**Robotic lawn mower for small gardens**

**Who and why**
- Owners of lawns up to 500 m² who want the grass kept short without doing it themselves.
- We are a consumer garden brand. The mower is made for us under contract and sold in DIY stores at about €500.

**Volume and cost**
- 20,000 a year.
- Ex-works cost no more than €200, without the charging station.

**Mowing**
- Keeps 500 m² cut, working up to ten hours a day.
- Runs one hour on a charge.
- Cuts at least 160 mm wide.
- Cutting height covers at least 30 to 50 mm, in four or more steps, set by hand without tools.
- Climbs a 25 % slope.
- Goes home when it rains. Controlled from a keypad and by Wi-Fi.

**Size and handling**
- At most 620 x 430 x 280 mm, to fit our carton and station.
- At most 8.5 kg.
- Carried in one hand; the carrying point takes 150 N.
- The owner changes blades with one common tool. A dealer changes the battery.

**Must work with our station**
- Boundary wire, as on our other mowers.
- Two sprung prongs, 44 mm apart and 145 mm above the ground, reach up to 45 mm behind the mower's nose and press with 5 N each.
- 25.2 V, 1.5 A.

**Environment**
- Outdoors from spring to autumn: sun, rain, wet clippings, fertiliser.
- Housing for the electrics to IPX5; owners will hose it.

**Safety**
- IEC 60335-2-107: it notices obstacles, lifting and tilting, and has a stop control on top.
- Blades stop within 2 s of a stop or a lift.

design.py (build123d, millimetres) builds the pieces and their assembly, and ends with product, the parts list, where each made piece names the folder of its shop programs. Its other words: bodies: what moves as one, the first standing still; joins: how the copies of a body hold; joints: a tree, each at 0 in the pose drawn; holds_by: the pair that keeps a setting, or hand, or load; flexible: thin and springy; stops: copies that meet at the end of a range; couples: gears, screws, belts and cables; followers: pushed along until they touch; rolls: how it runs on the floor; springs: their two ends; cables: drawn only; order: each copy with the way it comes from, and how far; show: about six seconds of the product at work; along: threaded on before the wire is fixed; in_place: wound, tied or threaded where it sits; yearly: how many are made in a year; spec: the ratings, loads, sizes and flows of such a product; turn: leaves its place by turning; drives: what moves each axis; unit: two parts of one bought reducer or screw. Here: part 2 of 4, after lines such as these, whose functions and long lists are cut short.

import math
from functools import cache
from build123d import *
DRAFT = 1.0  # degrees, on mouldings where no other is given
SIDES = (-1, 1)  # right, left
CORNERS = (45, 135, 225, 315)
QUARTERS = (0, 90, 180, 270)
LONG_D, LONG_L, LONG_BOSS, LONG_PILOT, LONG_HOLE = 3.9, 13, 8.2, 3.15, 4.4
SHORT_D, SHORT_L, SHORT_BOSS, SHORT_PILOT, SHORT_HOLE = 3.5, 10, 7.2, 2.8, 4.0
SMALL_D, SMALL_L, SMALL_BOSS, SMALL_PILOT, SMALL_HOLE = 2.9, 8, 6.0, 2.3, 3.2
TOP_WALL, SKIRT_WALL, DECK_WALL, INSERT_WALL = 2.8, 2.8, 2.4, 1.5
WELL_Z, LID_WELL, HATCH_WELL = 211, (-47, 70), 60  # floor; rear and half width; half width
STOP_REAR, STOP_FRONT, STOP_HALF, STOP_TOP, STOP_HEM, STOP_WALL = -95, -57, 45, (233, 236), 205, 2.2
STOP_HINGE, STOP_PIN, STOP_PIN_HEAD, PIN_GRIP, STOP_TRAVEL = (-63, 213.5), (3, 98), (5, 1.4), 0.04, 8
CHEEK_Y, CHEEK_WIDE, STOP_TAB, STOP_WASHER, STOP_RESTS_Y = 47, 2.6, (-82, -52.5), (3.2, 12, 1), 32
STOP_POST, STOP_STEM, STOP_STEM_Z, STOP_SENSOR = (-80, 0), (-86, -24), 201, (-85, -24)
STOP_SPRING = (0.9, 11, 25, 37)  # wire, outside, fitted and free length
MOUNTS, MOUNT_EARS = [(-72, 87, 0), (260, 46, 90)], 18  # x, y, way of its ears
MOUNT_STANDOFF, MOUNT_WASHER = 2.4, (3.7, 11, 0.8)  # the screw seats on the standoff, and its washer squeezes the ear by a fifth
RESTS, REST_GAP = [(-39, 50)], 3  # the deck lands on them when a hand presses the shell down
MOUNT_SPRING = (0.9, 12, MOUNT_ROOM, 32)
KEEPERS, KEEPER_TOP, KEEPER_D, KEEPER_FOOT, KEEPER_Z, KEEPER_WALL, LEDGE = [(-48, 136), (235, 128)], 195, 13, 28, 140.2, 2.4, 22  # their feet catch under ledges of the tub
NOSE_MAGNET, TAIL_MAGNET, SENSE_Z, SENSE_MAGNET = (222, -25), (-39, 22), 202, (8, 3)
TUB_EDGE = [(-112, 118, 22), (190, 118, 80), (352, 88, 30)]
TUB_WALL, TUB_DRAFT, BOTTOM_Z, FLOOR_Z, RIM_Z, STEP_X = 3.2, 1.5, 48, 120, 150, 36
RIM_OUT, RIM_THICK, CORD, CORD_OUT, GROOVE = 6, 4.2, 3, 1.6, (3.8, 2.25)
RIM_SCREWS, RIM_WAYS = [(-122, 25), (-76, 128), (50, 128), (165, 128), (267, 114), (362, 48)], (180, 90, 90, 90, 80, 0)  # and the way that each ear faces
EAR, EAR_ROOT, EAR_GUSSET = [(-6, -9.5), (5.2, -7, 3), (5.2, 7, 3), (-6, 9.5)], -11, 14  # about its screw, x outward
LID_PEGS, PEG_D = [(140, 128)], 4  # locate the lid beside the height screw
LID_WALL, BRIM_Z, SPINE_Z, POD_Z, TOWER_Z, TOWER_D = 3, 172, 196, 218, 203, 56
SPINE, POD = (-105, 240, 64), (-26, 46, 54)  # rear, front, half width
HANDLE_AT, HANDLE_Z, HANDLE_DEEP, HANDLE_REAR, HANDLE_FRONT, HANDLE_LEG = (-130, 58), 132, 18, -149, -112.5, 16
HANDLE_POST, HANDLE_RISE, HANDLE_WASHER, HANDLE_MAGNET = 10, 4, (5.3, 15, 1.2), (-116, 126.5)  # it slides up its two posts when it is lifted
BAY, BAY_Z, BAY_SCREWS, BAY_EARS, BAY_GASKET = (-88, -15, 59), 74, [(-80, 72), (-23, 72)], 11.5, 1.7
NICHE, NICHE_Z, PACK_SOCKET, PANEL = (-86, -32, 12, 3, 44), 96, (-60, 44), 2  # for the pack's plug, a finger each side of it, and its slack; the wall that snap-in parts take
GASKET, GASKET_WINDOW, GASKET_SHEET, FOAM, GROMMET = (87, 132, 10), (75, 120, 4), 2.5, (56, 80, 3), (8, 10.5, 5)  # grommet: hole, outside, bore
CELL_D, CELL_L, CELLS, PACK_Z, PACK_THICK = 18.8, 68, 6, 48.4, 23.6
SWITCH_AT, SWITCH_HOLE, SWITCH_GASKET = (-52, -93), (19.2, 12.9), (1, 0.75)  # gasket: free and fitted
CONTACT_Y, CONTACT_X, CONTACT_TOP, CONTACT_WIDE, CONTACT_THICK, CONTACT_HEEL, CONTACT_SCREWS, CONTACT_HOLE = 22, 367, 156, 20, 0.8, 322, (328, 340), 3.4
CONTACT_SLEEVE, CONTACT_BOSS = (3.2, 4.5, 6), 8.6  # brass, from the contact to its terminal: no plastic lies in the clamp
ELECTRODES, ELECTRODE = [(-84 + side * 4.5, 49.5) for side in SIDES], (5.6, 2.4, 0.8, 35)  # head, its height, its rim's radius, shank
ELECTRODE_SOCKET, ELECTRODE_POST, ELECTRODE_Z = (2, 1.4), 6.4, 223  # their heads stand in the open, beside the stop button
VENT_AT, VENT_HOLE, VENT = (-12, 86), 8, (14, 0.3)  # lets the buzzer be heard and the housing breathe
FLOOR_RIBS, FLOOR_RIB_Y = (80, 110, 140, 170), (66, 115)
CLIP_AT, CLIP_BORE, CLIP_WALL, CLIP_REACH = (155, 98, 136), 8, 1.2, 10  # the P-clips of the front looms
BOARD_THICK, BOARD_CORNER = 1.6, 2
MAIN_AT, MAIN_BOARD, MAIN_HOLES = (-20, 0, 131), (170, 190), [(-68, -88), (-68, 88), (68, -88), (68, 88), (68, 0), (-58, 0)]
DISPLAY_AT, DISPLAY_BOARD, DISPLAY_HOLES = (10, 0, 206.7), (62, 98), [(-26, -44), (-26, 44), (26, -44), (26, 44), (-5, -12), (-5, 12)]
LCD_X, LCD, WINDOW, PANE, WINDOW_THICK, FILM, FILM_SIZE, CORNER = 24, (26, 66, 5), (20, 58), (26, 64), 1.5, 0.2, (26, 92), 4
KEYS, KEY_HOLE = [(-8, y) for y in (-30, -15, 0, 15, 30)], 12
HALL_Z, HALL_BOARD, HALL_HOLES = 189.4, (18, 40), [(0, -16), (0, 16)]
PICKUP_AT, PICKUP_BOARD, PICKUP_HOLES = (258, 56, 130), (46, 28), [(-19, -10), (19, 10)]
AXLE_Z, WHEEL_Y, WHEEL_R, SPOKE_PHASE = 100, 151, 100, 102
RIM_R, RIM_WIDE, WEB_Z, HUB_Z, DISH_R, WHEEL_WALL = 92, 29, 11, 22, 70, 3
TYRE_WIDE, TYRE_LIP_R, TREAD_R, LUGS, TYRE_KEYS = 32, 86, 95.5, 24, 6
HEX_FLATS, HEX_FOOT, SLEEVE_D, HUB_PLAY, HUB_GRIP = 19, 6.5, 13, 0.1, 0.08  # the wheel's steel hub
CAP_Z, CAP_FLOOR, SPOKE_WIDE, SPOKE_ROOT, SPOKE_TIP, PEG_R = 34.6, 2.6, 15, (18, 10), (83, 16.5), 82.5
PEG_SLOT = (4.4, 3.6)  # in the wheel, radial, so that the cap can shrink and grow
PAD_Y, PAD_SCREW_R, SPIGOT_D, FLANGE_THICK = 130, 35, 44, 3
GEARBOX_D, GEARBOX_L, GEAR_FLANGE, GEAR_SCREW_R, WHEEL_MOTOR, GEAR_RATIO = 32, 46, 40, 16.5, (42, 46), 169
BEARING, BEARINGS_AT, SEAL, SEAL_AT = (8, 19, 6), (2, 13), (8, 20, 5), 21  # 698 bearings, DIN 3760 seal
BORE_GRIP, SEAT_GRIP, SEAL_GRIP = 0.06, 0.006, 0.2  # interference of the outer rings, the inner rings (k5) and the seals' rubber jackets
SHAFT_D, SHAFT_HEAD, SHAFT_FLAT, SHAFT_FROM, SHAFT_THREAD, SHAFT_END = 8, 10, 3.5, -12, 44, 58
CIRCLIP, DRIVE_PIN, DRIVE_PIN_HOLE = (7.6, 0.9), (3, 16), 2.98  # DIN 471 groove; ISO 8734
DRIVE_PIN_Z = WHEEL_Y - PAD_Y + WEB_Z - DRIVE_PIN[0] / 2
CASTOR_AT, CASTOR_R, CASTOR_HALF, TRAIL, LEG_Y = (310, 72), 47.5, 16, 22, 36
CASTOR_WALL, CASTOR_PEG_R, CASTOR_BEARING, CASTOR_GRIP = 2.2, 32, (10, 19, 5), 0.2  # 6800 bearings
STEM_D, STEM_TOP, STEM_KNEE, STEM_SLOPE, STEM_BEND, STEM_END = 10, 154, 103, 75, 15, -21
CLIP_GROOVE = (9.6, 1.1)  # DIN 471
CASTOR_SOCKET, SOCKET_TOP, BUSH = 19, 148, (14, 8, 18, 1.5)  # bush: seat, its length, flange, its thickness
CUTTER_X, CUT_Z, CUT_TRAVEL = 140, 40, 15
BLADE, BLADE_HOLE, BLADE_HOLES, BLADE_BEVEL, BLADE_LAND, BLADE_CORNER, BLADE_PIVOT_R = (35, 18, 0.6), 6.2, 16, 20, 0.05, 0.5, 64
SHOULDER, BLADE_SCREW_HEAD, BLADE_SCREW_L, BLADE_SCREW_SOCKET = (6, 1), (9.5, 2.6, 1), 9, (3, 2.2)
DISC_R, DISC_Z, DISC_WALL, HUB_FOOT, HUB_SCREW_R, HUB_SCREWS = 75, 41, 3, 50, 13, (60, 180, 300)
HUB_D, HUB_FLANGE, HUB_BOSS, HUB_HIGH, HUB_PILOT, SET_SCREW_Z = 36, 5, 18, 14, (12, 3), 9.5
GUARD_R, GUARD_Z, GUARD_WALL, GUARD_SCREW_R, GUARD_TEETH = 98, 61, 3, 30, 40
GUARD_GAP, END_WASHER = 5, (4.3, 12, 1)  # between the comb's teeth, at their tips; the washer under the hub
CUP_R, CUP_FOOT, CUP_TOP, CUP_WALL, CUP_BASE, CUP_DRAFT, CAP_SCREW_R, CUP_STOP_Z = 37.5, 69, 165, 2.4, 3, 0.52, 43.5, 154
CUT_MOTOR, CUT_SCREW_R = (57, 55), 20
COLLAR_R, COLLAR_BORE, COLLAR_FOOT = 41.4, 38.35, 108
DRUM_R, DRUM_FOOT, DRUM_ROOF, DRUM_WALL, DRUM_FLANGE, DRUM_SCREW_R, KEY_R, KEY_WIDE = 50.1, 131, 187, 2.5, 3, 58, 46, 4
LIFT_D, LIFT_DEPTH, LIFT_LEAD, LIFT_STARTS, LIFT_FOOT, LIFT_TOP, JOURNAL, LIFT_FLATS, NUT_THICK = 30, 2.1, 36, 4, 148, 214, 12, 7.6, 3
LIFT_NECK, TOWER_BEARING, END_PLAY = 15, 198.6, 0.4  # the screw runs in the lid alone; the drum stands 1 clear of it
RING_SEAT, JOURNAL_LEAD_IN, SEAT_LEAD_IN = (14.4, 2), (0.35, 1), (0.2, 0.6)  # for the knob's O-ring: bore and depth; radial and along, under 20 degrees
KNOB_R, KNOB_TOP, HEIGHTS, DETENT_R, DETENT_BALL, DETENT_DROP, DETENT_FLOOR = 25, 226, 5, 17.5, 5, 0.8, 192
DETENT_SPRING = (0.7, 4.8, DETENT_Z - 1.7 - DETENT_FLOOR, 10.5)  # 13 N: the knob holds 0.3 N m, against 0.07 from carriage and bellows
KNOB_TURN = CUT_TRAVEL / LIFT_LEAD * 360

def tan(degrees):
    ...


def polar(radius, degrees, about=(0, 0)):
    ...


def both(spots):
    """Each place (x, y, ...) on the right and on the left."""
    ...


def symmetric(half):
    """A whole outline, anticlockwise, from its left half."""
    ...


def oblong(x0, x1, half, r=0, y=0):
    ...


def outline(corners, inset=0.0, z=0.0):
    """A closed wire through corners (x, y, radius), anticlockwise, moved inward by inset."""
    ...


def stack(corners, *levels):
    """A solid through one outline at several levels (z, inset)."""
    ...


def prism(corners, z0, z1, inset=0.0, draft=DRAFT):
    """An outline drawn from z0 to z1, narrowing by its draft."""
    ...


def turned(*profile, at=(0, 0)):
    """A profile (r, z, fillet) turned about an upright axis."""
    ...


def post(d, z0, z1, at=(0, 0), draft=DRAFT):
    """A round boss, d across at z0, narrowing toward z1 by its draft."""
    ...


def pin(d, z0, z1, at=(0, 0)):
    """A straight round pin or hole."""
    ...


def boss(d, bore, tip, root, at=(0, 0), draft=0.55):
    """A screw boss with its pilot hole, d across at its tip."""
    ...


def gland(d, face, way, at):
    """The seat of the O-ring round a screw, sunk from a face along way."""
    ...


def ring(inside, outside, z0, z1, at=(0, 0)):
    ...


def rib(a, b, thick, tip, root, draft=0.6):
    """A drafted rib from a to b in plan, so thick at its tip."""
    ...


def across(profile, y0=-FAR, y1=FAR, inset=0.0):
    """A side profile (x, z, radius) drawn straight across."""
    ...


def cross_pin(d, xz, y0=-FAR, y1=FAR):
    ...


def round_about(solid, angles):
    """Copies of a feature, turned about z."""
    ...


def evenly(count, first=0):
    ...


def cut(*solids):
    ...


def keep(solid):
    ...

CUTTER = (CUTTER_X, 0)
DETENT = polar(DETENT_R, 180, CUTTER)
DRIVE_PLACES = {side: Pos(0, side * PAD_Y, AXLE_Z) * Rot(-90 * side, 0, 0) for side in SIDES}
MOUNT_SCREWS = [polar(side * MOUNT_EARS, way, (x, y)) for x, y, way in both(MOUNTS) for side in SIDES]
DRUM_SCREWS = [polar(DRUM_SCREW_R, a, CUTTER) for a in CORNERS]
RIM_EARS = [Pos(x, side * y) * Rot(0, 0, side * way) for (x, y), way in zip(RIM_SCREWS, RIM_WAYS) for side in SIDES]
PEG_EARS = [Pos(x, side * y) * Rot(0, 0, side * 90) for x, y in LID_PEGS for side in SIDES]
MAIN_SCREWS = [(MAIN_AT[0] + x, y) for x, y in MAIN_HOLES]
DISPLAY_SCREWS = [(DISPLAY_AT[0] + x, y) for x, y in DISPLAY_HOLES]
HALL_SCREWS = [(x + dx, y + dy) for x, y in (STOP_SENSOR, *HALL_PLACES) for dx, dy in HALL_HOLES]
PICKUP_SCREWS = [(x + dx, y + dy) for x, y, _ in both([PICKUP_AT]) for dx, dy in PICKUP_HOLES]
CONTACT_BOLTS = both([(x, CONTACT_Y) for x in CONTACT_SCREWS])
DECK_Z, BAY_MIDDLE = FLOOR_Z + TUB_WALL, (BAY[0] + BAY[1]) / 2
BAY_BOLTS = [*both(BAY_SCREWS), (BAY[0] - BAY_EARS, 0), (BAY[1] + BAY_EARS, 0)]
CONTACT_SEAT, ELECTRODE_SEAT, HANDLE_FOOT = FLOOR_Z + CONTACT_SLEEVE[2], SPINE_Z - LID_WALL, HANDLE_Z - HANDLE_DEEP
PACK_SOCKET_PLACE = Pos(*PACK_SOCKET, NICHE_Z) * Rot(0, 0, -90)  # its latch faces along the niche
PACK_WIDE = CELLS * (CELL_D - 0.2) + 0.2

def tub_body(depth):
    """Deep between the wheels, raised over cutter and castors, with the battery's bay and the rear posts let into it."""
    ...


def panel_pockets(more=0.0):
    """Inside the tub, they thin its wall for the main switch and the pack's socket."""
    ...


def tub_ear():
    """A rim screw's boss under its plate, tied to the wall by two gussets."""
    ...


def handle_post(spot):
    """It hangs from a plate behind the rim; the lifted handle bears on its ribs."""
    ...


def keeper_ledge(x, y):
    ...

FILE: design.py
def make_tub():
    groove_wide, groove_deep = GROOVE
    under = RIM_Z - RIM_THICK
    pad = PAD_Y - 116  # from the pad's face into the wall
    rim = stack(symmetric(TUB_EDGE), (under - 0.8, 1), (under, -RIM_OUT), (RIM_Z, -RIM_OUT - 0.1))
    groove = prism(symmetric(TUB_EDGE), RIM_Z - groove_deep, RIM_Z + 1, -CORD_OUT - groove_wide / 2, 0) - prism(symmetric(TUB_EDGE), RIM_Z - 5, RIM_Z + 2, groove_wide / 2 - CORD_OUT, 0)
    seat = [post(SPIGOT_D + 8.2, 0, -pad - 1, draft=-0.6), *(post(LONG_BOSS, 0, -pad - 1, polar(PAD_SCREW_R, a), -0.6) for a in CORNERS)]
    seat += [rib(polar(SPIGOT_D / 2 + 3, a), polar(PAD_SCREW_R - 3, a), 1.8, -1, -pad - 1) for a in CORNERS]
    seat_holes = [post(SPIGOT_D + 0.6, 0, -pad - 8, draft=0.6), pin(SPIGOT_D + 5.4, -1.5, 1), *(post(LONG_PILOT, 0, -12.5, polar(PAD_SCREW_R, a), 0.55) for a in CORNERS)]
    pack_x, pack_y = CELL_L / 2 + 0.35, PACK_WIDE / 2 + 0.35
    cradle = [((BAY_MIDDLE + end * pack_x, y), (BAY_MIDDLE + end * (pack_x + 3.5), y)) for end in SIDES for y in (-28, 28)]
    cradle += [((x, side * pack_y), (x, side * (pack_y + 4))) for side in SIDES for x in (BAY_MIDDLE - 20, BAY_MIDDLE + 20)]
    collar = turned((COLLAR_BORE, COLLAR_FOOT), (COLLAR_R - 0.3, COLLAR_FOOT), (COLLAR_R, FLOOR_Z + 1), (COLLAR_R - 0.2, CUP_STOP_Z - CUT_TRAVEL), (COLLAR_BORE + 0.4, CUP_STOP_Z - CUT_TRAVEL), at=CUTTER)
    ear, peg = tub_ear(), prism(EAR, RIM_Z, RIM_Z - TUB_WALL) + turned((0, RIM_Z - 1), (PEG_D / 2, RIM_Z - 1), (PEG_D / 2, RIM_Z + 2.8), (PEG_D / 2 - 0.8, RIM_Z + 4.8), (0, RIM_Z + 4.8))
    ties = [(polar(CASTOR_SOCKET / 2 - 1, side * a, spot), polar(reach, side * a, spot)) for side, spot in zip(SIDES, both([CASTOR_AT])) for a, reach in ((0, 40), (60, 22.5), (120, 26.5), (180, 27), (240, 24), (300, 24))]
    with BuildPart() as part:
        add([tub_body(0), rim])
        add([place * ear for place in RIM_EARS] + [place * peg for place in PEG_EARS])
        add([handle_post(spot) for spot in both([HANDLE_AT])] + [keeper_ledge(*spot) for spot in both(KEEPERS)])
        add([place * feature for place in DRIVE_PLACES.values() for feature in seat])
        cut(tub_body(TUB_WALL))
        cut(pin(2 * COLLAR_R - 2, FLOOR_Z - 1, DECK_Z + 1, CUTTER), *(pin(CASTOR_SOCKET - 2, FLOOR_Z - 1, DECK_Z + 1, spot) for spot in both([CASTOR_AT])))
        add([collar, boss(2 * DRUM_R - 0.6, 2 * DRUM_R - 4.4, DRUM_FOOT + 4, DECK_Z - 1, CUTTER)])
        add([castor_socket(spot) for spot in both([CASTOR_AT])])
        add([rib(a, b, 1.8, DECK_Z + 14, DECK_Z - 1) for a, b in ties])  # the first three of each socket run into the walls
        add([rib(polar(12, a, spot), polar(20, a, spot), 1.6, FLOOR_Z - 2, FLOOR_Z + 1) for spot in both([CASTOR_AT]) for a in evenly(8)])
        add([rib((CUTTER_X + DRUM_R + 8, y), (CASTOR_AT[0] - 12, y), 1.6, DECK_Z + 7, DECK_Z - 1) for y in (-32, 0, 32)])
        add([rib(*((x, side * y) for y in FLOOR_RIB_Y), 1.6, DECK_Z + 10, DECK_Z - 1) for x in FLOOR_RIBS for side in SIDES])
        add([boss(SHORT_BOSS, SHORT_PILOT, DRUM_FOOT, DECK_Z - 0.5, spot) for spot in DRUM_SCREWS])
        add([boss(SMALL_BOSS, SMALL_PILOT, MAIN_AT[2], DECK_Z - 1.5, spot) for spot in MAIN_SCREWS])
        add([boss(SMALL_BOSS, SMALL_PILOT, PICKUP_AT[2], DECK_Z - 0.5, spot) for spot in PICKUP_SCREWS])
        add([post(LONG_BOSS + 0.4, BOTTOM_Z + 1, BOTTOM_Z + 13.5, spot) for spot in BAY_BOLTS])
        add([post(CONTACT_BOSS, DECK_Z - 0.5, CONTACT_SEAT, spot) for spot in CONTACT_BOLTS])
        add([boss(SHORT_BOSS, SHORT_PILOT, z, DECK_Z - 0.5, (x, y)) for x, y, z in both([CLIP_AT])])
        add([rib(a, b, 1.6, BOTTOM_Z + 2, BAY_Z + 1) for a, b in cradle])
        cut(groove, *(place * hole for place in DRIVE_PLACES.values() for hole in seat_holes))
        cut(*(post(LONG_PILOT, RIM_Z, RIM_Z - 12, spot, 0.55) for spot in both(RIM_SCREWS)), *(post(LONG_PILOT, BOTTOM_Z, BOTTOM_Z + 11.5, spot, 0.55) for spot in BAY_BOLTS))
        cut(*(post(CONTACT_SLEEVE[1] + 0.25, FLOOR_Z - 1, CONTACT_SEAT + 1, spot, 0.55) + gland(4, FLOOR_Z, 1, spot) for spot in CONTACT_BOLTS))
        cut(*(post(LONG_PILOT, HANDLE_FOOT, HANDLE_FOOT + LONG_L, spot, 0.55) + post(HANDLE_POST - 4.4, HANDLE_FOOT + LONG_L, RIM_Z + 1, spot, -0.55) for spot in both([HANDLE_AT])))
        cut(*panel_pockets(), PACK_SOCKET_PLACE * prism(oblong(-3.65, 3.65, 4.65, y=0.45), -1, PANEL + 1, draft=0))
        cut(prism(oblong(SWITCH_AT[0] - SWITCH_HOLE[0] / 2, SWITCH_AT[0] + SWITCH_HOLE[0] / 2, SWITCH_HOLE[1] / 2, y=SWITCH_AT[1]), BOTTOM_Z - 1, BOTTOM_Z + 5, draft=0))
    return part.part


def castor_socket(spot):
    seat, long = BUSH[0] / 2, BUSH[1] + 0.5
    r = CASTOR_SOCKET / 2
    return turned((seat, FLOOR_Z), (r + 0.3, FLOOR_Z), (r, SOCKET_TOP), (seat, SOCKET_TOP), (seat, SOCKET_TOP - long), (seat - 0.5, SOCKET_TOP - long), (seat - 0.65, FLOOR_Z + long), (seat, FLOOR_Z + long), at=spot)


def make_rim_seal():
    path = outline(symmetric(TUB_EDGE), -CORD_OUT)
    with BuildPart() as part:
        with BuildSketch(Plane(path @ 0, z_dir=path % 0)):
            Circle(CORD / 2)
        sweep(path=path)
    return part.part


def chassis_lid_body(depth):
    edge = symmetric(TUB_EDGE)
    brim = stack(edge, (RIM_Z - depth, depth), (BRIM_Z - 3 - depth * 0.4, 0.6 + depth), (BRIM_Z - depth, 3.6 + depth * 0.4))
    spine = stack(oblong(*SPINE, 14), (RIM_Z + 10, depth), (SPINE_Z - 2 - depth * 0.4, 1 + depth), (SPINE_Z - depth, 3 + depth * 0.4))
    pod = prism(oblong(*POD, 5), SPINE_Z - 8, POD_Z - depth, depth - 8 * tan(TUB_DRAFT), TUB_DRAFT)
    return brim + spine + pod + post(TOWER_D - 2 * depth, SPINE_Z - 5, TOWER_Z - depth, CUTTER, 2)


def lid_ear():
    """A rim screw's plate, braced to the wall by a gusset each side of the head."""
    flange, tip = RIM_Z + LID_WALL, EAR[1][0] - 2
    gusset = across([(EAR_ROOT - 1, flange - 1), (tip, flange - 1), (tip - 0.1, flange + 1), (EAR_ROOT - 1, flange + EAR_GUSSET + 1)])
    return prism(EAR, RIM_Z, flange) + [gusset & prism(oblong(EAR_ROOT - 2, tip + 1, 0.9, y=y), flange + EAR_GUSSET + 2, RIM_Z, draft=-0.6) for y in (-5.7, 5.7)]


def stop_fittings():
    """On the lid: the stop button's two cheeks, the spring's spigot, the boss for its washer and the ribs that end its stroke."""
    (x, z), root, turn = STOP_HINGE, SPINE_Z - 1, math.radians(STOP_TRAVEL)
    cheek = across([(x - 9, root), (x + 5.5, root), (x + 4.5, z + 4.5, 4), (x - 4.5, z + 4.5, 4)])
    pressed = z + (STOP_REAR - 0.15 - x) * math.sin(turn) + (STOP_HEM - z) * math.cos(turn)
    fittings = [cheek & prism(oblong(x - 10, x + 10, CHEEK_WIDE / 2, y=side * CHEEK_Y), z + 5, root - 1, draft=-0.6) for side in SIDES]
    fittings += [rib((STOP_REAR - 2, side * STOP_RESTS_Y), (STOP_REAR + 5, side * STOP_RESTS_Y), 1.8, pressed, root) for side in SIDES]
    return [*fittings, boss(STOP_SPRING[1] - 2.4, STOP_SPRING[1] - 6, SPINE_Z + 3, root, STOP_POST), boss(SMALL_BOSS, SMALL_PILOT, STOP_HEM + STOP_WALL, root, STOP_TAB)]


def make_chassis_lid():
    flange, ear = RIM_Z + LID_WALL, lid_ear()
    peg_holes = [place * prism(oblong(-PEG_D / 2 - play, PEG_D / 2 + play, PEG_D / 2 + 0.08, PEG_D / 2), RIM_Z - 1, flange + 1, draft=0) for place, play in zip(PEG_EARS, (0.8, 0.08))]  # a slot and a hole
    long, wide = WINDOW
    window = oblong(LCD_X - long / 2, LCD_X + long / 2, wide / 2, 1)
    seat, floor, (flare, mouth) = RING_SEAT[0] / 2, TOWER_Z - RING_SEAT[1], SEAT_LEAD_IN
    ring_seat = turned((0, floor), (seat, floor), (seat, TOWER_Z - mouth), (seat + flare, TOWER_Z), (0, TOWER_Z), at=CUTTER)
    with BuildPart() as part:
        add([chassis_lid_body(0), prism(symmetric(TUB_EDGE), RIM_Z, flange, -RIM_OUT - 0.1)])
        add([place * ear for place in RIM_EARS] + [place * prism(EAR, RIM_Z, flange) for place in PEG_EARS])
        cut(chassis_lid_body(LID_WALL))
        add([post(SHORT_BOSS + 0.3, BRIM_Z - 1, BRIM_Z - 9.8, spot) for spot in MOUNT_SCREWS])
        add([post(MOUNT_SPRING[1] - 2.6, BRIM_Z - 1, BRIM_Z + 1.6, spot, 5) for spot in both(MOUNTS)])
        add([boss(SMALL_BOSS, SMALL_PILOT, DISPLAY_AT[2] + BOARD_THICK, POD_Z - 1, spot) for spot in DISPLAY_SCREWS])
        add([post(SMALL_BOSS + 0.3, SPINE_Z - 1, tip, spot) for spot in HALL_SCREWS for tip in (HALL_Z + BOARD_THICK, HALL_Z + SMALL_L + 2)])
        add([post(SHORT_BOSS - 0.1, BRIM_Z - 1, BRIM_Z + MOUNT_STANDOFF, spot) for spot in MOUNT_SCREWS])
        add([post(ELECTRODE_POST, ELECTRODE_Z, SPINE_Z - 1, spot, -0.55) for spot in ELECTRODES] + [rib(*ELECTRODES, 2, ELECTRODE_Z, SPINE_Z - 1)])
        add([rib((x, y - 7), (x, y + 7), 1.8, WELL_Z - DECK_WALL - REST_GAP, SPINE_Z - 1) for x, y in both(RESTS)])
        add([post(JOURNAL + 6.6, TOWER_Z - 1, TOWER_BEARING, CUTTER), post(DETENT_BALL + 4.2, TOWER_Z - 1, DETENT_FLOOR - 1.8, DETENT)])
        add(stop_fittings())
        cut(*peg_holes, cross_pin(STOP_PIN[0] - PIN_GRIP, STOP_HINGE, -CHEEK_Y - CHEEK_WIDE, CHEEK_Y + CHEEK_WIDE))
        cut(pin(JOURNAL + 0.3, SPINE_Z, TOWER_Z + 1, CUTTER), ring_seat)
        cut(post(DETENT_BALL + 0.3, TOWER_Z, DETENT_FLOOR, DETENT, 0.55), *(post(SHORT_PILOT, BRIM_Z + MOUNT_STANDOFF, BRIM_Z - 8, spot, 0.55) for spot in MOUNT_SCREWS))
        cut(*(post(SMALL_PILOT, HALL_Z + BOARD_THICK, HALL_Z + SMALL_L + 0.6, spot, 0.55) for spot in HALL_SCREWS))
        cut(prism(window, POD_Z - 4, POD_Z + 1, draft=0), prism(window, POD_Z - WINDOW_THICK, POD_Z + 1, -3.2, 0))
        cut(*(pin(KEY_HOLE, POD_Z - 4, POD_Z + 1, spot) for spot in KEYS), *(post(3.8, ELECTRODE_SEAT - 1, ELECTRODE_Z + 1, spot, 0.55) for spot in ELECTRODES))
        cut(pin(VENT_HOLE, BRIM_Z - 4, BRIM_Z + 1, VENT_AT), *(pin(LONG_HOLE, RIM_Z - 1, flange + 1, spot) for spot in both(RIM_SCREWS)))
    return part.part


def make_display_window():
    with BuildPart() as part:
        with BuildSketch():
            RectangleRounded(*PANE, CORNER)
        extrude(amount=WINDOW_THICK)
    return part.part


def make_keypad_film():
    with BuildPart() as part:
        with BuildSketch():
            RectangleRounded(*FILM_SIZE, CORNER)
        extrude(amount=FILM)
    return part.part


def handle_body(depth):
    outer, inner = (HANDLE_AT[1] + side * HANDLE_LEG / 2 for side in (1, -1))
    edge = symmetric([(HANDLE_REAR, outer, 14), (HANDLE_FRONT, outer, 3.5), (HANDLE_FRONT, inner, 3.5), (HANDLE_REAR + 15, inner, 4)])
    return stack(edge, (HANDLE_FOOT - depth, depth), (HANDLE_Z - 1 - depth * 0.7, 0.4 + depth), (HANDLE_Z - depth, 1.4 + depth * 0.7))


def handle_slot(more=0.0):
    """For the magnet, which stands on edge in the end of the right leg."""
    (x, z), (d, thick) = HANDLE_MAGNET, SENSE_MAGNET
    return prism(oblong(x - thick / 2 - 0.05, x + thick / 2 + 0.05, d / 2 + 0.05, y=-HANDLE_AT[1]), z - d / 2, HANDLE_Z + 1, -more, -0.6)


def make_handle():
    (x, z), (d, thick) = HANDLE_MAGNET, SENSE_MAGNET
    with BuildPart() as part:
        add(handle_body(0))
        cut(handle_body(LID_WALL))
        add([rib((HANDLE_REAR + 1.5, y), (HANDLE_REAR + 13.5, y), 1.3, HANDLE_Z - 16, HANDLE_Z - 2.2) for y in range(-40, 41, 20)])
        add([post(HANDLE_LEG - 1.6, HANDLE_FOOT, HANDLE_Z - 2, spot, -0.55) for spot in both([HANDLE_AT])])
        add(prism(oblong(x - thick / 2 - 1.8, HANDLE_FRONT - 1.5, d / 2 + 1.8, y=-HANDLE_AT[1]), z - d / 2 - 2, HANDLE_Z - 2, draft=-0.6))
        cut(handle_slot(), *(post(HANDLE_POST + 0.9, HANDLE_FOOT - 1, HANDLE_Z + 1, spot, -0.55) for spot in both([HANDLE_AT])))
    return part.part


def make_battery_cover():
    face = BOTTOM_Z - BAY_GASKET
    with BuildPart() as part:
        add(prism(oblong(BAY[0] - 8, BAY[1] + 8, BAY_SCREWS[0][1] + 6, 8), face, face - LID_WALL))
        add([post(12, face, face - LID_WALL, spot) for spot in BAY_BOLTS[-2:]])
        add([post(LONG_BOSS, face - 1, BOTTOM_Z, spot) for spot in BAY_BOLTS])
        add(prism(oblong(*BAY, 3), face - 1, BOTTOM_Z - 0.4, -0.95) - prism(oblong(*BAY, 3), face, BOTTOM_Z, 0.5, -DRAFT))  # locates the gasket
        add([rib((x, -BAY[2]), (x, BAY[2]), 1.4, face - LID_WALL - 2.5, face - 1) for x in (BAY[0], BAY_MIDDLE, BAY[1])])
        cut(*(pin(LONG_HOLE, face - 4, BOTTOM_Z + 1, spot) for spot in BAY_BOLTS))
    return part.part


def make_battery_gasket():
    with BuildPart() as part:
        with BuildSketch():
            RectangleRounded(*GASKET)
            RectangleRounded(*GASKET_WINDOW, mode=Mode.SUBTRACT)
        extrude(amount=GASKET_SHEET)
    return part.part


def make_battery_pad():
    with BuildPart() as part:
        with BuildSketch():
            RectangleRounded(*FOAM[:2], CORNER)
        extrude(amount=FOAM[2])
    return part.part


def make_charging_contact():
    """In the product's x and z; its foot lies under the tub's floor."""
    t, foot, heel = CONTACT_THICK, FLOOR_Z, CONTACT_HEEL
    with BuildPart() as part:
        add(across([(heel, foot - t), (CONTACT_X, foot - t, 2 * t), (CONTACT_X, CONTACT_TOP), (CONTACT_X - t, CONTACT_TOP), (CONTACT_X - t, foot, t), (heel, foot)], -CONTACT_WIDE / 2, CONTACT_WIDE / 2))
        cut(*(pin(CONTACT_HOLE, foot - 2, foot + 1, (x, 0)) for x in CONTACT_SCREWS))
    return part.part


def rolled_shank(d, pitch, long):
    """(r, z) of a metric thread from its tip to the head; the last pitch stays at the blank's size."""
    blank = (d - 0.65 * pitch) / 2
    return [(0, -long), (blank - 0.4 * pitch, -long), (d / 2, pitch - long), (d / 2, -pitch), (blank, -pitch), (blank, 0)]


def make_rain_electrode():
    (d, high, crown, long), (flats, deep) = ELECTRODE, ELECTRODE_SOCKET
    with BuildPart() as part:
        add(turned(*rolled_shank(3, 0.5, long), (d / 2, 0), (d / 2, high, crown), (0, high)))
        with BuildSketch(Plane.XY.offset(high)):
            RegularPolygon(flats / 2, 6, major_radius=False)
        extrude(amount=-deep, mode=Mode.SUBTRACT)
    return part.part


def bare_board(size, holes):
    with BuildPart() as part:
        with BuildSketch():
            RectangleRounded(*size, BOARD_CORNER)
            with Locations(holes):
                Circle(SMALL_HOLE / 2, mode=Mode.SUBTRACT)
        extrude(amount=BOARD_THICK)
    return part.part


def make_main_board():
    return bare_board(MAIN_BOARD, MAIN_HOLES)


def make_display_board():
    return bare_board(DISPLAY_BOARD, DISPLAY_HOLES)


def make_hall_board():
    return bare_board(HALL_BOARD, HALL_HOLES)


def make_stop_board():
    return bare_board(HALL_BOARD, HALL_HOLES)


def make_pickup_board():
    return bare_board(PICKUP_BOARD, PICKUP_HOLES)


# ---------------------------------------------------------------- rear wheels and their drives


def wheel_dish(depth):
    """All on the inner side of the wheel's outer face."""
    profile = [(-20, -20), (RIM_R + 0.5, -20), (RIM_R, RIM_WIDE), (DISH_R + 8, RIM_WIDE), (DISH_R + 6.5, RIM_WIDE - 5), (DISH_R + 3, RIM_WIDE - 6.5), (DISH_R, WEB_Z + WHEEL_WALL, 3), (-20, WEB_Z + WHEEL_WALL)]
    section = Face(outline(profile, depth)) & Face(outline(oblong(0, 200, 200)))
    return Solid.revolve(Plane.XZ * section, 360, Axis.Z)


def tyre_keys():
    return round_about(rib((RIM_R - 1, 0), (RIM_R + 1.5, 0), 3, RIM_WIDE, 0), evenly(TYRE_KEYS))


def hexagon(flats, r):
    return [(*polar(flats / math.sqrt(3), a), r) for a in evenly(6)]


def hub_pocket(more=0.0):
    """In the wheel, for the steel hub, which is pressed in by its hexagon and its sleeve."""
    floor, r = HUB_Z - WHEEL_WALL, (SLEEVE_D - HUB_GRIP) / 2 + more
    socket = stack(hexagon(HEX_FLATS - HUB_GRIP, 1), (HEX_FOOT - 0.8, -0.8 - more), (HEX_FOOT + 0.8, -more), (floor + more, -more))
    return socket + turned((0, floor - 1), (r + 0.5, floor - 1), (r + 0.5, floor), (r, floor + 0.5), (r, HUB_Z), (0, HUB_Z))


def make_wheel():
    long, wide = PEG_SLOT
    slot = prism(oblong(PEG_R - long / 2, PEG_R + long / 2, wide / 2, 1.5), RIM_WIDE - 4, RIM_WIDE + 1, draft=0)
    with BuildPart() as part:
        add(wheel_dish(0))
        cut(wheel_dish(WHEEL_WALL), pin(2 * WHEEL_R, -30, 0))
        add([prism(hexagon(HEX_FLATS + 2 * WHEEL_WALL, 3), WEB_Z + 1, end) for end in (HEX_FOOT, HUB_Z)])
        add(round_about(rib((HEX_FLATS / 2 + 1, 0), (DISH_R + 1, 0), 1.4, HEX_FOOT + 0.5, WEB_Z + 0.5), evenly(6, 30)))
        add(tyre_keys())
        cut(hub_pocket())
        cut(*round_about(slot, evenly(3)))
    return part.part


def pin_seat(foot):
    """Across the hub's inner end: its round floor lies on the drive pin."""
    r, half = DRIVE_PIN[0] / 2 + HUB_PLAY / 2, DRIVE_PIN[1] / 2 + 0.2
    return across([(-r, foot), (r, foot), (r, WEB_Z, r - 0.05), (-r, WEB_Z, r - 0.05)], -half, half).rotate(Axis.Z, 90)


def make_wheel_hub():
    """The nut clamps it on the drive pin, steel on steel; its hexagon drives the wheel, which lies between its shoulder and the washer"""
    with BuildPart() as part:
        add([prism(hexagon(HEX_FLATS, 1), HEX_FOOT, HUB_Z - WHEEL_WALL, draft=0), pin(SLEEVE_D, HEX_FOOT, HUB_Z + CAP_FLOOR)])
        cut(pin(SHAFT_D + HUB_PLAY, 0, CAP_Z), pin_seat(0))
    return part.part


def make_tyre():
    """Moulded over the wheel's rim."""
    lug = prism([(TREAD_R - 1, -4), (WHEEL_R - 0.3, -2.4), (WHEEL_R - 0.3, 2.4), (TREAD_R - 1, 4)], TYRE_WIDE - 4, 0, draft=0.6)
    with BuildPart() as part:
        add(turned((TYRE_LIP_R, 0), (TREAD_R - 0.3, 0), (TREAD_R, TYRE_WIDE - 5), (WHEEL_R, TYRE_WIDE - 5), (WHEEL_R, TYRE_WIDE, 2), (TYRE_LIP_R, TYRE_WIDE)))
        add(round_about(lug, evenly(LUGS)))
        cut(wheel_dish(0), *tyre_keys())
    return part.part


def spoke(side):
    (r0, y0), (r1, y1) = SPOKE_ROOT, SPOKE_TIP
    half = SPOKE_WIDE / 2
    edge = [(r0, side * y0 - half), (r1, side * y1 - half), (r1, side * y1 + half), (r0, side * y0 + half)]
    return stack(edge, (CAP_Z - 4, 0), (CAP_Z - 2.4, 0.05), (CAP_Z, 2.6))


def make_spoke_cap():
    floor = HUB_Z + CAP_FLOOR
    centre = [polar(r, a + turn) + (fillet,) for a in evenly(3) for r, turn, fillet in ((35, -29, 0), (29, 0, 0), (35, 29, 0), (24, 60, 12))]
    with BuildPart() as part:
        add(turned((79, RIM_WIDE + 1.6), (TYRE_LIP_R - 3.5, RIM_WIDE + 1.6), (TYRE_LIP_R - 3, TYRE_WIDE), (TYRE_LIP_R + 2, TYRE_WIDE), (TYRE_LIP_R + 1.9, TYRE_WIDE + 0.8), (TYRE_LIP_R, CAP_Z + 0.3), (81, CAP_Z + 0.3), (79.1, RIM_WIDE + 3)))
        add([arm for side in SIDES for arm in round_about(spoke(side), evenly(3))])
        add([stack(centre, (CAP_Z - 3.8, 0), (CAP_Z - 2.8, 0.05), (CAP_Z + 0.1, 1.8)), post(29, CAP_Z - 1, HUB_Z, draft=3)])
        add([post(3.4, TYRE_WIDE + 0.5, RIM_WIDE - 2.4, polar(PEG_R, a)) for a in evenly(3)])
        cut(post(23, floor, CAP_Z + 1, draft=-5), pin(SLEEVE_D + 0.2, 0, CAP_Z))
    return part.part


def make_bearing_housing():
    bore, outside, wide = BEARING
    r, seat, seal = outside / 2, (outside - BORE_GRIP) / 2, SEAL[1] / 2
    end = SEAL_AT + SEAL[2]
    corners = [polar(PAD_SCREW_R + 8.5, a) + (6,) for a in CORNERS]
    with BuildPart() as part:
        add([prism(corners, 0, FLANGE_THICK), post(2 * r + 6.2, 1, end, draft=0.6)])
        add(turned((GEAR_FLANGE / 2 + 0.08, 1), (GEAR_FLANGE / 2 + 0.15, -4), (SPIGOT_D / 2 - 0.3, -4), (SPIGOT_D / 2, -3.4), (SPIGOT_D / 2 + 0.04, 1)))
        add(round_about(rib((r + 2, 0), (27, 0), 1.6, 12, 1), CORNERS))
        cut(turned((0, -0.5), (r + 0.6, -0.5), (seat, 0.6), (seat, BEARINGS_AT[0] + wide), (r - 1, BEARINGS_AT[0] + wide), (r - 0.9, BEARINGS_AT[1]), (seat, BEARINGS_AT[1]),
                   (seat, SEAL_AT), (seal, SEAL_AT), (seal, end - 0.5), (seal + 0.5, end + 0.3), (0, end + 0.3)))  # the three seats are bored
        cut(*(pin(LONG_HOLE, -1, 4, polar(PAD_SCREW_R, a)) for a in CORNERS), *(pin(3.3, -1, 4, polar(GEAR_SCREW_R, a)) + gland(3, 0, 1, polar(GEAR_SCREW_R, a)) for a in QUARTERS))
    return part.part


def shaft_profile():
    """(r, z) from the head to the threaded end."""
    r, head, groove = SHAFT_D / 2, SHAFT_HEAD / 2, BEARINGS_AT[1] + BEARING[2]
    return [(head - 0.5, SHAFT_FROM), (head, SHAFT_FROM + 0.5), (head, BEARINGS_AT[0]), (r + SEAT_GRIP / 2, BEARINGS_AT[0]), (r + SEAT_GRIP / 2, groove), (CIRCLIP[0] / 2, groove),
            (CIRCLIP[0] / 2, groove + CIRCLIP[1]), (r, groove + CIRCLIP[1]), (r, SHAFT_END - 1), (r - 1, SHAFT_END)]


def make_wheel_shaft():
    with BuildPart() as part:
        add(turned((0, SHAFT_FROM), *shaft_profile(), (0, SHAFT_END)))  # M8 at its outer end
        with Locations((SHAFT_FLAT, 0, 0)):
            Box(5, 12, 20, align=(Align.MIN, Align.CENTER, Align.MAX), mode=Mode.SUBTRACT)
        with Locations((0, 0, DRIVE_PIN_Z)):
            Cylinder(DRIVE_PIN_HOLE / 2, 20, rotation=(0, 90, 0), mode=Mode.SUBTRACT)
    return part.part


# ---------------------------------------------------------------- castors

STEM_REACH = math.hypot(TRAIL, LEG_Y)
STEM_PATH = [(0, 0, STEM_TOP), (0, 0, STEM_KNEE), (-TRAIL, LEG_Y, STEM_KNEE - STEM_REACH / tan(STEM_SLOPE)), (-TRAIL, LEG_Y, CASTOR_R), (-TRAIL, STEM_END, CASTOR_R)]
PIVOT_CLIPS = (FLOOR_Z - BUSH[3] - CLIP_GROOVE[1], SOCKET_TOP + BUSH[3] + 0.4)  # z where each groove starts
AXLE_CLIPS = (-CASTOR_HALF - 0.2 - CLIP_GROOVE[1], CASTOR_HALF + 0.2)  # y where each groove starts


def make_castor_stem():
    groove = ring(CLIP_GROOVE[0], STEM_D + 1, 0, CLIP_GROOVE[1])
    with BuildPart() as part:
        with BuildLine() as path:
            FilletPolyline(*STEM_PATH, radius=STEM_BEND)
        with BuildSketch(Plane.XY.offset(STEM_TOP)):
            Circle(STEM_D / 2)
        sweep(path=path.line)
        chamfer([edge for edge in part.edges() if edge.geom_type == GeomType.CIRCLE and min((edge.arc_center - end).length for end in STEM_PATH[::4]) < 0.1], 0.5)
        cut(*(Pos(0, 0, z) * groove for z in PIVOT_CLIPS), *(Pos(-TRAIL, y, CASTOR_R) * Rot(-90, 0, 0) * groove for y in AXLE_CLIPS))
    return part.part


def make_castor_bush():
    """Held one way by its flange, and the other by the stem's clip."""
    seat, long, flange, thick = BUSH
    bore = STEM_D / 2 + 0.15
    with BuildPart() as part:
        add(turned((bore + 0.1, -long), (seat / 2 - 0.4, -long), (seat / 2 + 0.04, 0.8 - long), (seat / 2 + 0.04, 0), (flange / 2, 0), (flange / 2, thick), (bore + 0.4, thick), (bore, thick - 0.4)))
    return part.part


def make_castor_cap():
    r = CASTOR_SOCKET / 2
    top = STEM_TOP + 2 - SOCKET_TOP
    with BuildPart() as part:
        add(turned((r - 0.2, -6), (r + 1.5, -6), (r + 1.2, top + 1.5, 2.5), (0, top + 1.5), (0, top), (r - 0.4, top, 1)))
    return part.part


def castor_shell(depth):
    profile = [(-20, -10), (CASTOR_R + 0.2, -10), (CASTOR_R, 0), (CASTOR_R - 1, CASTOR_HALF - 1, 11), (30, CASTOR_HALF - 1, 4), (20, CASTOR_HALF - 3.5, 10), (-20, CASTOR_HALF - 3.5)]
    return Solid.revolve(Plane.XZ * (Face(outline(profile, depth)) & Face(outline(oblong(0, 100, 100)))), 360, Axis.Z)


def make_castor_half():
    """Two of these, face to face, are welded into a wheel; pegs and sockets locate them. Each takes a sealed bearing."""
    seat, floor = (CASTOR_BEARING[1] - CASTOR_GRIP) / 2, CASTOR_HALF - CASTOR_BEARING[2]
    with BuildPart() as part:
        add(castor_shell(0))
        cut(castor_shell(CASTOR_WALL), pin(120, -20, 0), pin(2 * seat + 2, 0, CASTOR_HALF))
        add(turned((seat - 1.1, 0), (seat + 0.9, 0), (seat + 1, floor - 2), (seat + 2.2, floor - 2), (seat + 2.3, floor + 1), (seat + 2.2, CASTOR_HALF), (seat + 0.4, CASTOR_HALF), (seat, floor + 3),
                   (seat, floor), (seat - 1.25, floor)))
        add([post(3.2, CASTOR_HALF - 2, -3, polar(CASTOR_PEG_R, a), 0.55) for a in (0, 180)])
        add([boss(5.6, 3.05, 0, CASTOR_HALF - 2, polar(CASTOR_PEG_R, a)) for a in (90, 270)])
    return part.part


# ---------------------------------------------------------------- cutter, about its own axis


def make_blade():
    long, wide, thick = BLADE
    bevel = (thick - BLADE_LAND) / tan(BLADE_BEVEL)
    with BuildPart() as part:
        with BuildSketch(Plane.YZ.offset(BLADE_HOLES / 2)):
            Polygon((-wide / 2, 0), (wide / 2, 0), (wide / 2, BLADE_LAND), (wide / 2 - bevel, thick), (bevel - wide / 2, thick), (-wide / 2, BLADE_LAND), align=None)
        extrude(amount=long / 2, both=True)
        keep(prism(oblong((BLADE_HOLES - long) / 2, (BLADE_HOLES + long) / 2, wide / 2, BLADE_CORNER), -1, 1, draft=0))
        with Locations((0, 0), (BLADE_HOLES, 0)):
            Hole(BLADE_HOLE / 2)
    return part.part


def make_blade_screw():
    """The shoulder seats on the disc at z = 0 and leaves the blade free."""
    (d, high), (head, thick, crown), (flats, deep) = SHOULDER, BLADE_SCREW_HEAD, BLADE_SCREW_SOCKET
    with BuildPart() as part:
        add(turned(*rolled_shank(4, 0.7, BLADE_SCREW_L), (d / 2, 0), (d / 2, high), (head / 2, high), (head / 2, high + thick, crown), (0, high + thick)))
        with BuildSketch(Plane.XY.offset(high + thick)):
            RegularPolygon(flats / 2, 6, major_radius=False)
        extrude(amount=-deep, mode=Mode.SUBTRACT)
    return part.part

def make_cutting_disc():
    top, under = DISC_Z + DISC_WALL, HUB_FOOT - DISC_WALL
    pivots = [polar(BLADE_PIVOT_R, a) for a in CORNERS]
    with BuildPart() as part:
        add(turned((HUB_PILOT[0] / 2 + 0.08, under), (22, under), (36, DISC_Z), (DISC_R, DISC_Z), (DISC_R - 0.1, top + 3), (DISC_R - 2, top + 3), (DISC_R - 2.1, top), (36.6, top), (22.6, HUB_FOOT), (HUB_PILOT[0] / 2 + 0.08, HUB_FOOT)))
        add([post(12.4, top - 1, top + 3, spot) for spot in pivots])
        add(round_about(rib((28, 0), (BLADE_PIVOT_R - 5, 0), 1.6, top + 3, top + 0.2 - DISC_WALL) - turned((0, 0), (37, 0), (37, DISC_Z + 1), (23, under + 1), (0, under + 1)), CORNERS))
        with BuildSketch(Plane.XY.offset(top)):
            with PolarLocations(BLADE_PIVOT_R, 4, CORNERS[0]):
                RegularPolygon(3.6, 6, major_radius=False)  # for an M4 nut
        extrude(amount=4, mode=Mode.SUBTRACT)
        cut(*(pin(4.1, DISC_Z - 1, top + 1, spot) for spot in pivots), *(pin(4.4, under - 1, HUB_FOOT + 1, polar(HUB_SCREW_R, a)) for a in HUB_SCREWS))
    return part.part


def make_cutter_hub():
    pilot, long = HUB_PILOT
    with BuildPart() as part:
        add(turned((SHAFT_D / 2, -long), (pilot / 2 - 0.5, -long), (pilot / 2, 0.5 - long), (pilot / 2, 0), (HUB_D / 2, 0), (HUB_D / 2, HUB_FLANGE), (HUB_BOSS / 2, HUB_FLANGE), (HUB_BOSS / 2, HUB_HIGH - 0.5),
                   (HUB_BOSS / 2 - 0.5, HUB_HIGH), (SHAFT_D / 2 + 0.4, HUB_HIGH), (SHAFT_D / 2, HUB_HIGH - 0.4)))
        with PolarLocations(HUB_SCREW_R, len(HUB_SCREWS), HUB_SCREWS[0]):
            Hole(2)  # M4
        with Locations((0, 0, SET_SCREW_Z)):
            Cylinder(2, HUB_BOSS, rotation=(0, 90, 0), align=(Align.CENTER, Align.CENTER, Align.MIN), mode=Mode.SUBTRACT)  # M4
    return part.part


def guard_dish(depth):
    profile = [(-20, 0), (GUARD_R + 1, 0), (GUARD_R, CUT_Z + 7, 8), (GUARD_R - 12, GUARD_Z, 12), (-20, GUARD_Z)]
    return Solid.revolve(Plane.XZ * (Face(outline(profile, depth)) & Face(outline(oblong(0, 200, 200)))), 360, Axis.Z)


def guard_notches(more=0.0):
    """The gaps of the comb that closes the guard all round, too narrow for a child's finger or toe."""
    gap = prism(oblong(GUARD_R - 6, GUARD_R + 4, GUARD_GAP / 2), CUT_Z - 6, CUT_Z + 2 + more, -more, 4)
    return round_about(gap, evenly(GUARD_TEETH, 180 / GUARD_TEETH))


def make_blade_guard():
    with BuildPart() as part:
        add(guard_dish(0))
        cut(guard_dish(GUARD_WALL), pin(2 * GUARD_R + 20, -1, CUT_Z - 4))
        add(boss(2 * CUP_R + 0.6, 2 * CUP_R - 4, CUP_FOOT - 1.6, GUARD_Z - 1))  # clamps the bellows
        add(round_about(rib((CUP_R - 1, 0), (GUARD_R - 20, 0), 1.3, GUARD_Z + 3, GUARD_Z - 1), evenly(12)))
        cut(*guard_notches())
        cut(pin(HUB_D + 6, CUT_Z, GUARD_Z + 1), *(pin(SHORT_HOLE, CUT_Z, GUARD_Z + 1, polar(GUARD_SCREW_R, a)) for a in CORNERS))
    return part.part


GROMMET_Z = CUP_TOP - GROMMET[1] / 2
GROMMET_R = CUP_R - CUP_WALL + (GROMMET_Z - CUP_FOOT) * tan(CUP_DRAFT)


def cup_notch(more=0.0):
    """For the grommet of the motor's cable, which the cap holds down."""
    r, foot = GROMMET[0] / 2, GROMMET_Z - GROMMET[0] / 2
    return Solid.extrude(Plane.YZ.offset(-CUP_R - 5) * Face(outline([(-r, foot, r - 0.2), (r, foot, r - 0.2), (r + 0.2, CUP_TOP + 1), (-r - 0.2, CUP_TOP + 1)], -more)), (11, 0, 0))


def make_motor_cup():
    flare = (CUP_TOP - CUP_FOOT) * tan(CUP_DRAFT)
    inner, floor, seal = CUP_R - CUP_WALL, CUP_FOOT + CUP_BASE, SEAL[1] / 2
    seat = floor - SEAL[2]
    with BuildPart() as part:
        add(turned((SHAFT_D / 2 + 3, seat - 2), (seal + 2.2, seat - 2), (seal + 2.3, CUP_FOOT), (CUP_R, CUP_FOOT), (CUP_R + flare, CUP_TOP), (inner + flare, CUP_TOP), (inner, floor), (seal, floor), (seal, seat), (SHAFT_D / 2 + 3, seat)))
        add([post(SHORT_BOSS + 0.3, CUP_TOP, CUP_STOP_Z, polar(CAP_SCREW_R, a)) for a in CORNERS])
        add(round_about(rib((CUP_R - 0.5, 0), (CAP_SCREW_R - 2, 0), 2.4, CUP_STOP_Z, CUP_TOP), CORNERS))
        add([boss(SHORT_BOSS, SHORT_PILOT, GUARD_Z, CUP_FOOT + 0.5, polar(GUARD_SCREW_R, a)) for a in CORNERS])
        cut(*(post(SHORT_PILOT, CUP_TOP, CUP_TOP - 8.5, polar(CAP_SCREW_R, a), 0.55) for a in CORNERS), *(pin(4.4, CUP_FOOT - 1, floor + 1, polar(CUT_SCREW_R, a)) for a in QUARTERS))
        cut(cup_notch(), *(gland(4, floor, -1, polar(CUT_SCREW_R, a)) for a in QUARTERS))
    return part.part


def lift_thread(z0, z1, play):
    """The four-start screw between two levels, larger by play."""
    crest, root = LIFT_D / 2 + play, LIFT_D / 2 - LIFT_DEPTH + play
    per_mm = 360 / LIFT_LEAD
    half = lambda r: (1.25 + play * 1.1 + (crest - r) * tan(32)) * per_mm
    at = lambda r, a: (*polar(r, a + (z0 - CUP_TOP) * per_mm), z0)
    middle, edges = (crest + root) / 2, []
    for a in evenly(LIFT_STARTS):
        edges += [Edge.make_three_point_arc(*(at(r, a - half(r)) for r in (root, middle, crest))), Edge.make_three_point_arc(*(at(crest, a + k * half(crest)) for k in (-1, 0, 1))),
                  Edge.make_three_point_arc(*(at(r, a + half(r)) for r in (crest, middle, root))),
                  Edge.make_three_point_arc(at(root, a + half(root)), at(root, a + 180 / LIFT_STARTS), at(root, a + 360 / LIFT_STARTS - half(root)))]
    return Solid.extrude_linear_with_rotation(Face(Wire(edges)), (0, 0, z0), (0, 0, z1 - z0), (z1 - z0) * per_mm)


def make_cup_cap():
    top = CUP_TOP + NUT_THICK
    with BuildPart() as part:
        add([post(2 * DRUM_R - 1.6, CUP_TOP, top), boss(2 * DRUM_R - 26, 2 * DRUM_R - 30, DRUM_ROOF - CUT_TRAVEL, top - 1)])  # the ring is the upper stop
        cut(lift_thread(CUP_TOP - 1, top + 1, 0.25))
        cut(*round_about(prism(oblong(KEY_R - 0.4, DRUM_R + 2, KEY_WIDE / 2 + 0.55), CUP_TOP - 1, top + 1, draft=0), (90, 270)))
        cut(*(pin(SHORT_HOLE, CUP_TOP - 1, top + 1, polar(CAP_SCREW_R, a)) for a in CORNERS))
    return part.part


def make_lift_screw():
    shoulder, neck, root = DRUM_ROOF - 1, TOWER_BEARING - END_PLAY, LIFT_D / 2 - LIFT_DEPTH
    r, (taper, nose_long) = JOURNAL / 2, JOURNAL_LEAD_IN
    journal = turned((0, neck - 1), (r, neck - 1), (r, TOWER_Z), (r - taper, TOWER_Z + nose_long), (0, TOWER_Z + nose_long))
    with BuildPart() as part:
        add([lift_thread(LIFT_FOOT, shoulder, 0), pin(LIFT_NECK, shoulder - 1, neck), journal, knob_flats(0)])
        cut(turned((0, LIFT_FOOT), (root - 1.45, LIFT_FOOT), (root - 1.8, shoulder - 2.4), (LIFT_NECK / 2 - 2.2, shoulder - 2.4), (LIFT_NECK / 2 - 2.35, neck - 2.2),
                   (JOURNAL / 2 - 2.3, neck - 2.2), (JOURNAL / 2 - 2.4, TOWER_Z - 0.6), (0, TOWER_Z - 0.6)))
        cut(post(SHORT_PILOT, LIFT_TOP, TOWER_Z + 1.4, draft=0.55))
    return part.part


def knob_flats(play):
    """The screw's drive end, with two flats."""
    return post(JOURNAL - 1.5 + 2 * play, TOWER_Z, LIFT_TOP, draft=0.6) & prism(oblong(-LIFT_FLATS / 2 - play, LIFT_FLATS / 2 + play, JOURNAL), TOWER_Z - 1, LIFT_TOP + 1, draft=0.6)


def drum_slot(more=0.0):
    """The motor's cable rises and falls in it."""
    return prism(oblong(-DRUM_R - DRUM_WALL - 1.5, -DRUM_R + 3, 5.5), DRUM_FOOT - 1, DRUM_ROOF - 1 + more, -more)


def make_guide_drum():
    narrow = (DRUM_ROOF - DRUM_FOOT) * tan(0.5)
    r, top = DRUM_R + DRUM_WALL, DRUM_ROOF + DRUM_WALL
    with BuildPart() as part:
        add(turned((DRUM_R, DRUM_FOOT), (DRUM_SCREW_R + 5, DRUM_FOOT), (DRUM_SCREW_R + 4.95, DRUM_FOOT + DRUM_FLANGE), (r, DRUM_FOOT + DRUM_FLANGE), (r - narrow, top, 2), (LIFT_NECK / 2 + 1, top), (LIFT_NECK / 2 + 1, DRUM_ROOF), (DRUM_R - narrow, DRUM_ROOF)))
        add(round_about(rib((KEY_R + 0.3, 0), (DRUM_R + 1, 0), KEY_WIDE - 0.2, DRUM_FOOT + 15, DRUM_ROOF + 1, 0.5), (90, 270)))
        cut(drum_slot())
        cut(*(pin(SHORT_HOLE, DRUM_FOOT - 1, DRUM_FOOT + 4, polar(DRUM_SCREW_R, a)) for a in CORNERS))
    return part.part


KNOB_STEPS = [KNOB_TURN * (2 * k / (HEIGHTS - 1) - 1) for k in range(HEIGHTS)]


def make_height_knob():
    foot, under, hub = TOWER_Z + 0.3, KNOB_TOP - 2.4, JOURNAL / 2 + 1.9
    notch = across([(-1.95, foot - 0.1), (1.95, foot - 0.1), (0, foot + 1.85)], DETENT_R - 3, DETENT_R + 3).rotate(Axis.Z, 90)
    tick = prism(oblong(KNOB_R - 9, KNOB_R - 3.5, 0.5), KNOB_TOP - 0.5, KNOB_TOP + 1, draft=0)
    with BuildPart() as part:
        add(turned((0, TOWER_Z), (hub, TOWER_Z), (hub + 0.2, under), (DETENT_R - 1.3, under), (DETENT_R - 1.1, foot), (DETENT_R + 1.1, foot), (DETENT_R + 1.3, under),
                   (KNOB_R - 3.1, under), (KNOB_R - 2.8, WELL_Z - 4), (KNOB_R - 0.8, WELL_Z - 4), (KNOB_R - 1.1, KNOB_TOP, 1.2), (0, KNOB_TOP)))
        add([post(2.4, WELL_Z - 4, KNOB_TOP - 2, polar(KNOB_R - 1.2, a)) for a in evenly(18, 10)])  # grip ribs
        cut(post(JOURNAL - 2.6, LIFT_TOP + 2.6, KNOB_TOP + 1, draft=-DRAFT), pin(SHORT_HOLE, TOWER_Z, KNOB_TOP), pin(JOURNAL + 0.2, TOWER_Z - 1, TOWER_Z + 1.2), knob_flats(0.1))
        cut(*round_about(notch, KNOB_STEPS), *round_about(tick, KNOB_STEPS))
    return part.part


def bellows_wall(out):
    """(r, z) from the foot's lip to the cuff: the inner face at out = 0, the outer at 1."""
    cuff, pitch = COLLAR_R - 0.2, (COLLAR_FOOT - CUP_FOOT - 3) / 6
    folds = [(CUP_R + (12.5 if k % 2 else 3.5) + 2.4 * out, CUP_FOOT + 1 + k * pitch) for k in range(1, 6)]
    foot = [(CUP_R - 3.2, CUP_FOOT - 2 * out), (CUP_R + 1.6 + 0.8 * out, CUP_FOOT - 2 * out)]
    return [*foot, *folds, (cuff + 1.6 * out, COLLAR_FOOT - 2 + 0.6 * out), (cuff + 1.6 * out, FLOOR_Z - 1)]


def make_bellows():
    with BuildPart() as part:
        add(turned(*bellows_wall(1), *bellows_wall(0)[::-1]))
    return part.part

# ---------------------------------------------------------------- springs and bought parts


def coil(wire, outside, fitted, free):
    with BuildPart() as part:
        add(ring(outside - 2 * wire, outside, 0, fitted))
    return part.part


def make_stop_spring():
    return coil(*STOP_SPRING)


def make_mount_spring():
    return coil(*MOUNT_SPRING)


def make_detent_spring():
    return coil(*DETENT_SPRING)


def pan_screw(d, long, head, high, point):
    with BuildPart() as part:
        add(turned((0, -long), (d * 0.1 if point > 1 else d * 0.38, -long), (d / 2, point - long), (d / 2, 0), (head / 2, 0), (head / 2, high * 0.55), (head / 3, high), (0, high)))
        with BuildSketch(Plane.XY.offset(high)):
            Rectangle(head / 2, d / 5)
            Rectangle(d / 5, head / 2)
        extrude(amount=-high / 2, mode=Mode.SUBTRACT)
    return part.part


def tapping_screw(d, long):
    return pan_screw(d, long, 1.9 * d, 0.83 * d, 0.8 * d)


def nut(d, flats, high, insert=0.0):
    with BuildPart() as part:
        with BuildSketch():
            RegularPolygon(flats / 2, 6, major_radius=False)
        extrude(amount=high)
        if insert:
            add(turned((0, high), (flats * 0.47, high), (flats * 0.4, high + insert), (0, high + insert)))
        Hole(d / 2)
    return part.part


def circlip(groove, wide):
    """DIN 471, for a groove of that diameter and width."""
    r = groove / 2
    with BuildPart() as part:
        with BuildSketch():
            Circle(r + 1.6)
            with Locations((r + 1.4, -2), (r + 1.4, 2)):
                Circle(1.6)
            Circle(r, mode=Mode.SUBTRACT)
            Rectangle(groove, 1, align=(Align.MIN, Align.CENTER), mode=Mode.SUBTRACT)
        extrude(amount=wide - 0.1)
    return part.part


def bearing_rings(bore, outside, wide):
    return ring(bore + 3.6, outside, 0, wide), ring(bore, bore + 3.5, 0, wide)


def dowel(d, long):
    return turned((0, 0), (d * 0.4, 0), (d / 2, d / 10), (d / 2, long - d / 10), (d * 0.4, long), (0, long))


def o_ring(bore, cord):
    return Solid.make_torus((bore + cord) / 2, cord / 2)


def lip_seal():
    bore, outside, wide = SEAL[0], SEAL[1] + SEAL_GRIP, SEAL[2]
    return turned((bore / 2, 0), (outside / 2, 0), (outside / 2, wide), (outside / 2 - 1.5, wide), (outside / 2 - 1.5, 1.5), (bore / 2 + 1.8, 1.5), (bore / 2 + 1.8, wide - 1), (bore / 2, wide - 1))


def gearmotor_case():
    """Gearbox with its flange, and behind it the motor's can and stator."""
    d, long = WHEEL_MOTOR
    neck, end = -GEARBOX_L, -GEARBOX_L - long
    with BuildPart() as part:
        add(turned((9.1, 0), (GEAR_FLANGE / 2, 0), (GEAR_FLANGE / 2, -7), (GEARBOX_D / 2, -7), (GEARBOX_D / 2, neck), (d / 2, neck), (d / 2, end, 2), (2.1, end), (2.1, end + 4), (d / 2 - 2, end + 4), (d / 2 - 2, end + 10),
                   (10, end + 10), (10, neck - 10), (d / 2 - 2, neck - 10), (d / 2 - 2, neck - 3), (2.1, neck - 3), (2.1, neck + 1), (13.2, neck + 1), (13.2, -13), (9.1, -13)))
        cut(*(pin(3, -7, 0, polar(GEAR_SCREW_R, a)) for a in QUARTERS))
    return part.part


def gearmotor_rotor():
    neck, end = -GEARBOX_L, -GEARBOX_L - WHEEL_MOTOR[1]
    return turned((0, end + 1), (2, end + 1), (2, end + 4.2), (3.5, end + 4.2), (3.5, end + 10), (9.5, end + 10), (9.5, neck - 10), (3.5, neck - 10), (3.5, neck - 3.2), (2, neck - 3.2), (2, neck + 2), (3.2, neck + 2), (3.2, neck + 8), (0, neck + 8))


def gearmotor_output():
    neck = -GEARBOX_L
    with BuildPart() as part:
        add(turned((0, neck + 8.5), (3.6, neck + 8.5), (3.6, neck + 1.2), (13, neck + 1.2), (13, -13.2), (9, -13.2), (9, 0), (0, 0)))
        cut(pin(SHAFT_HEAD + 0.06, SHAFT_FROM - 0.5, 1) & prism(oblong(-10, SHAFT_FLAT + 0.04, 10), -20, 2, draft=0))
    return part.part


def cutter_motor():
    d, long = CUT_MOTOR
    r = SHAFT_D / 2 + 0.08
    with BuildPart() as part:
        add(turned((r, 0), (d / 2, 0), (d / 2, long, 2), (r, long), (r, long - 6), (d / 2 - 2, long - 6), (d / 2 - 2, long - 14), (14, long - 14), (14, 14), (d / 2 - 2, 14), (d / 2 - 2, 8), (r, 8)))
        cut(*(pin(4, 0, 7, polar(CUT_SCREW_R, a)) for a in QUARTERS))
    return part.part


SHAFT_TIP, TIP_THREAD = HUB_FOOT - HUB_PILOT[1] - CUP_FOOT - CUP_BASE, 9  # from the motor's face; its end is tapped M4
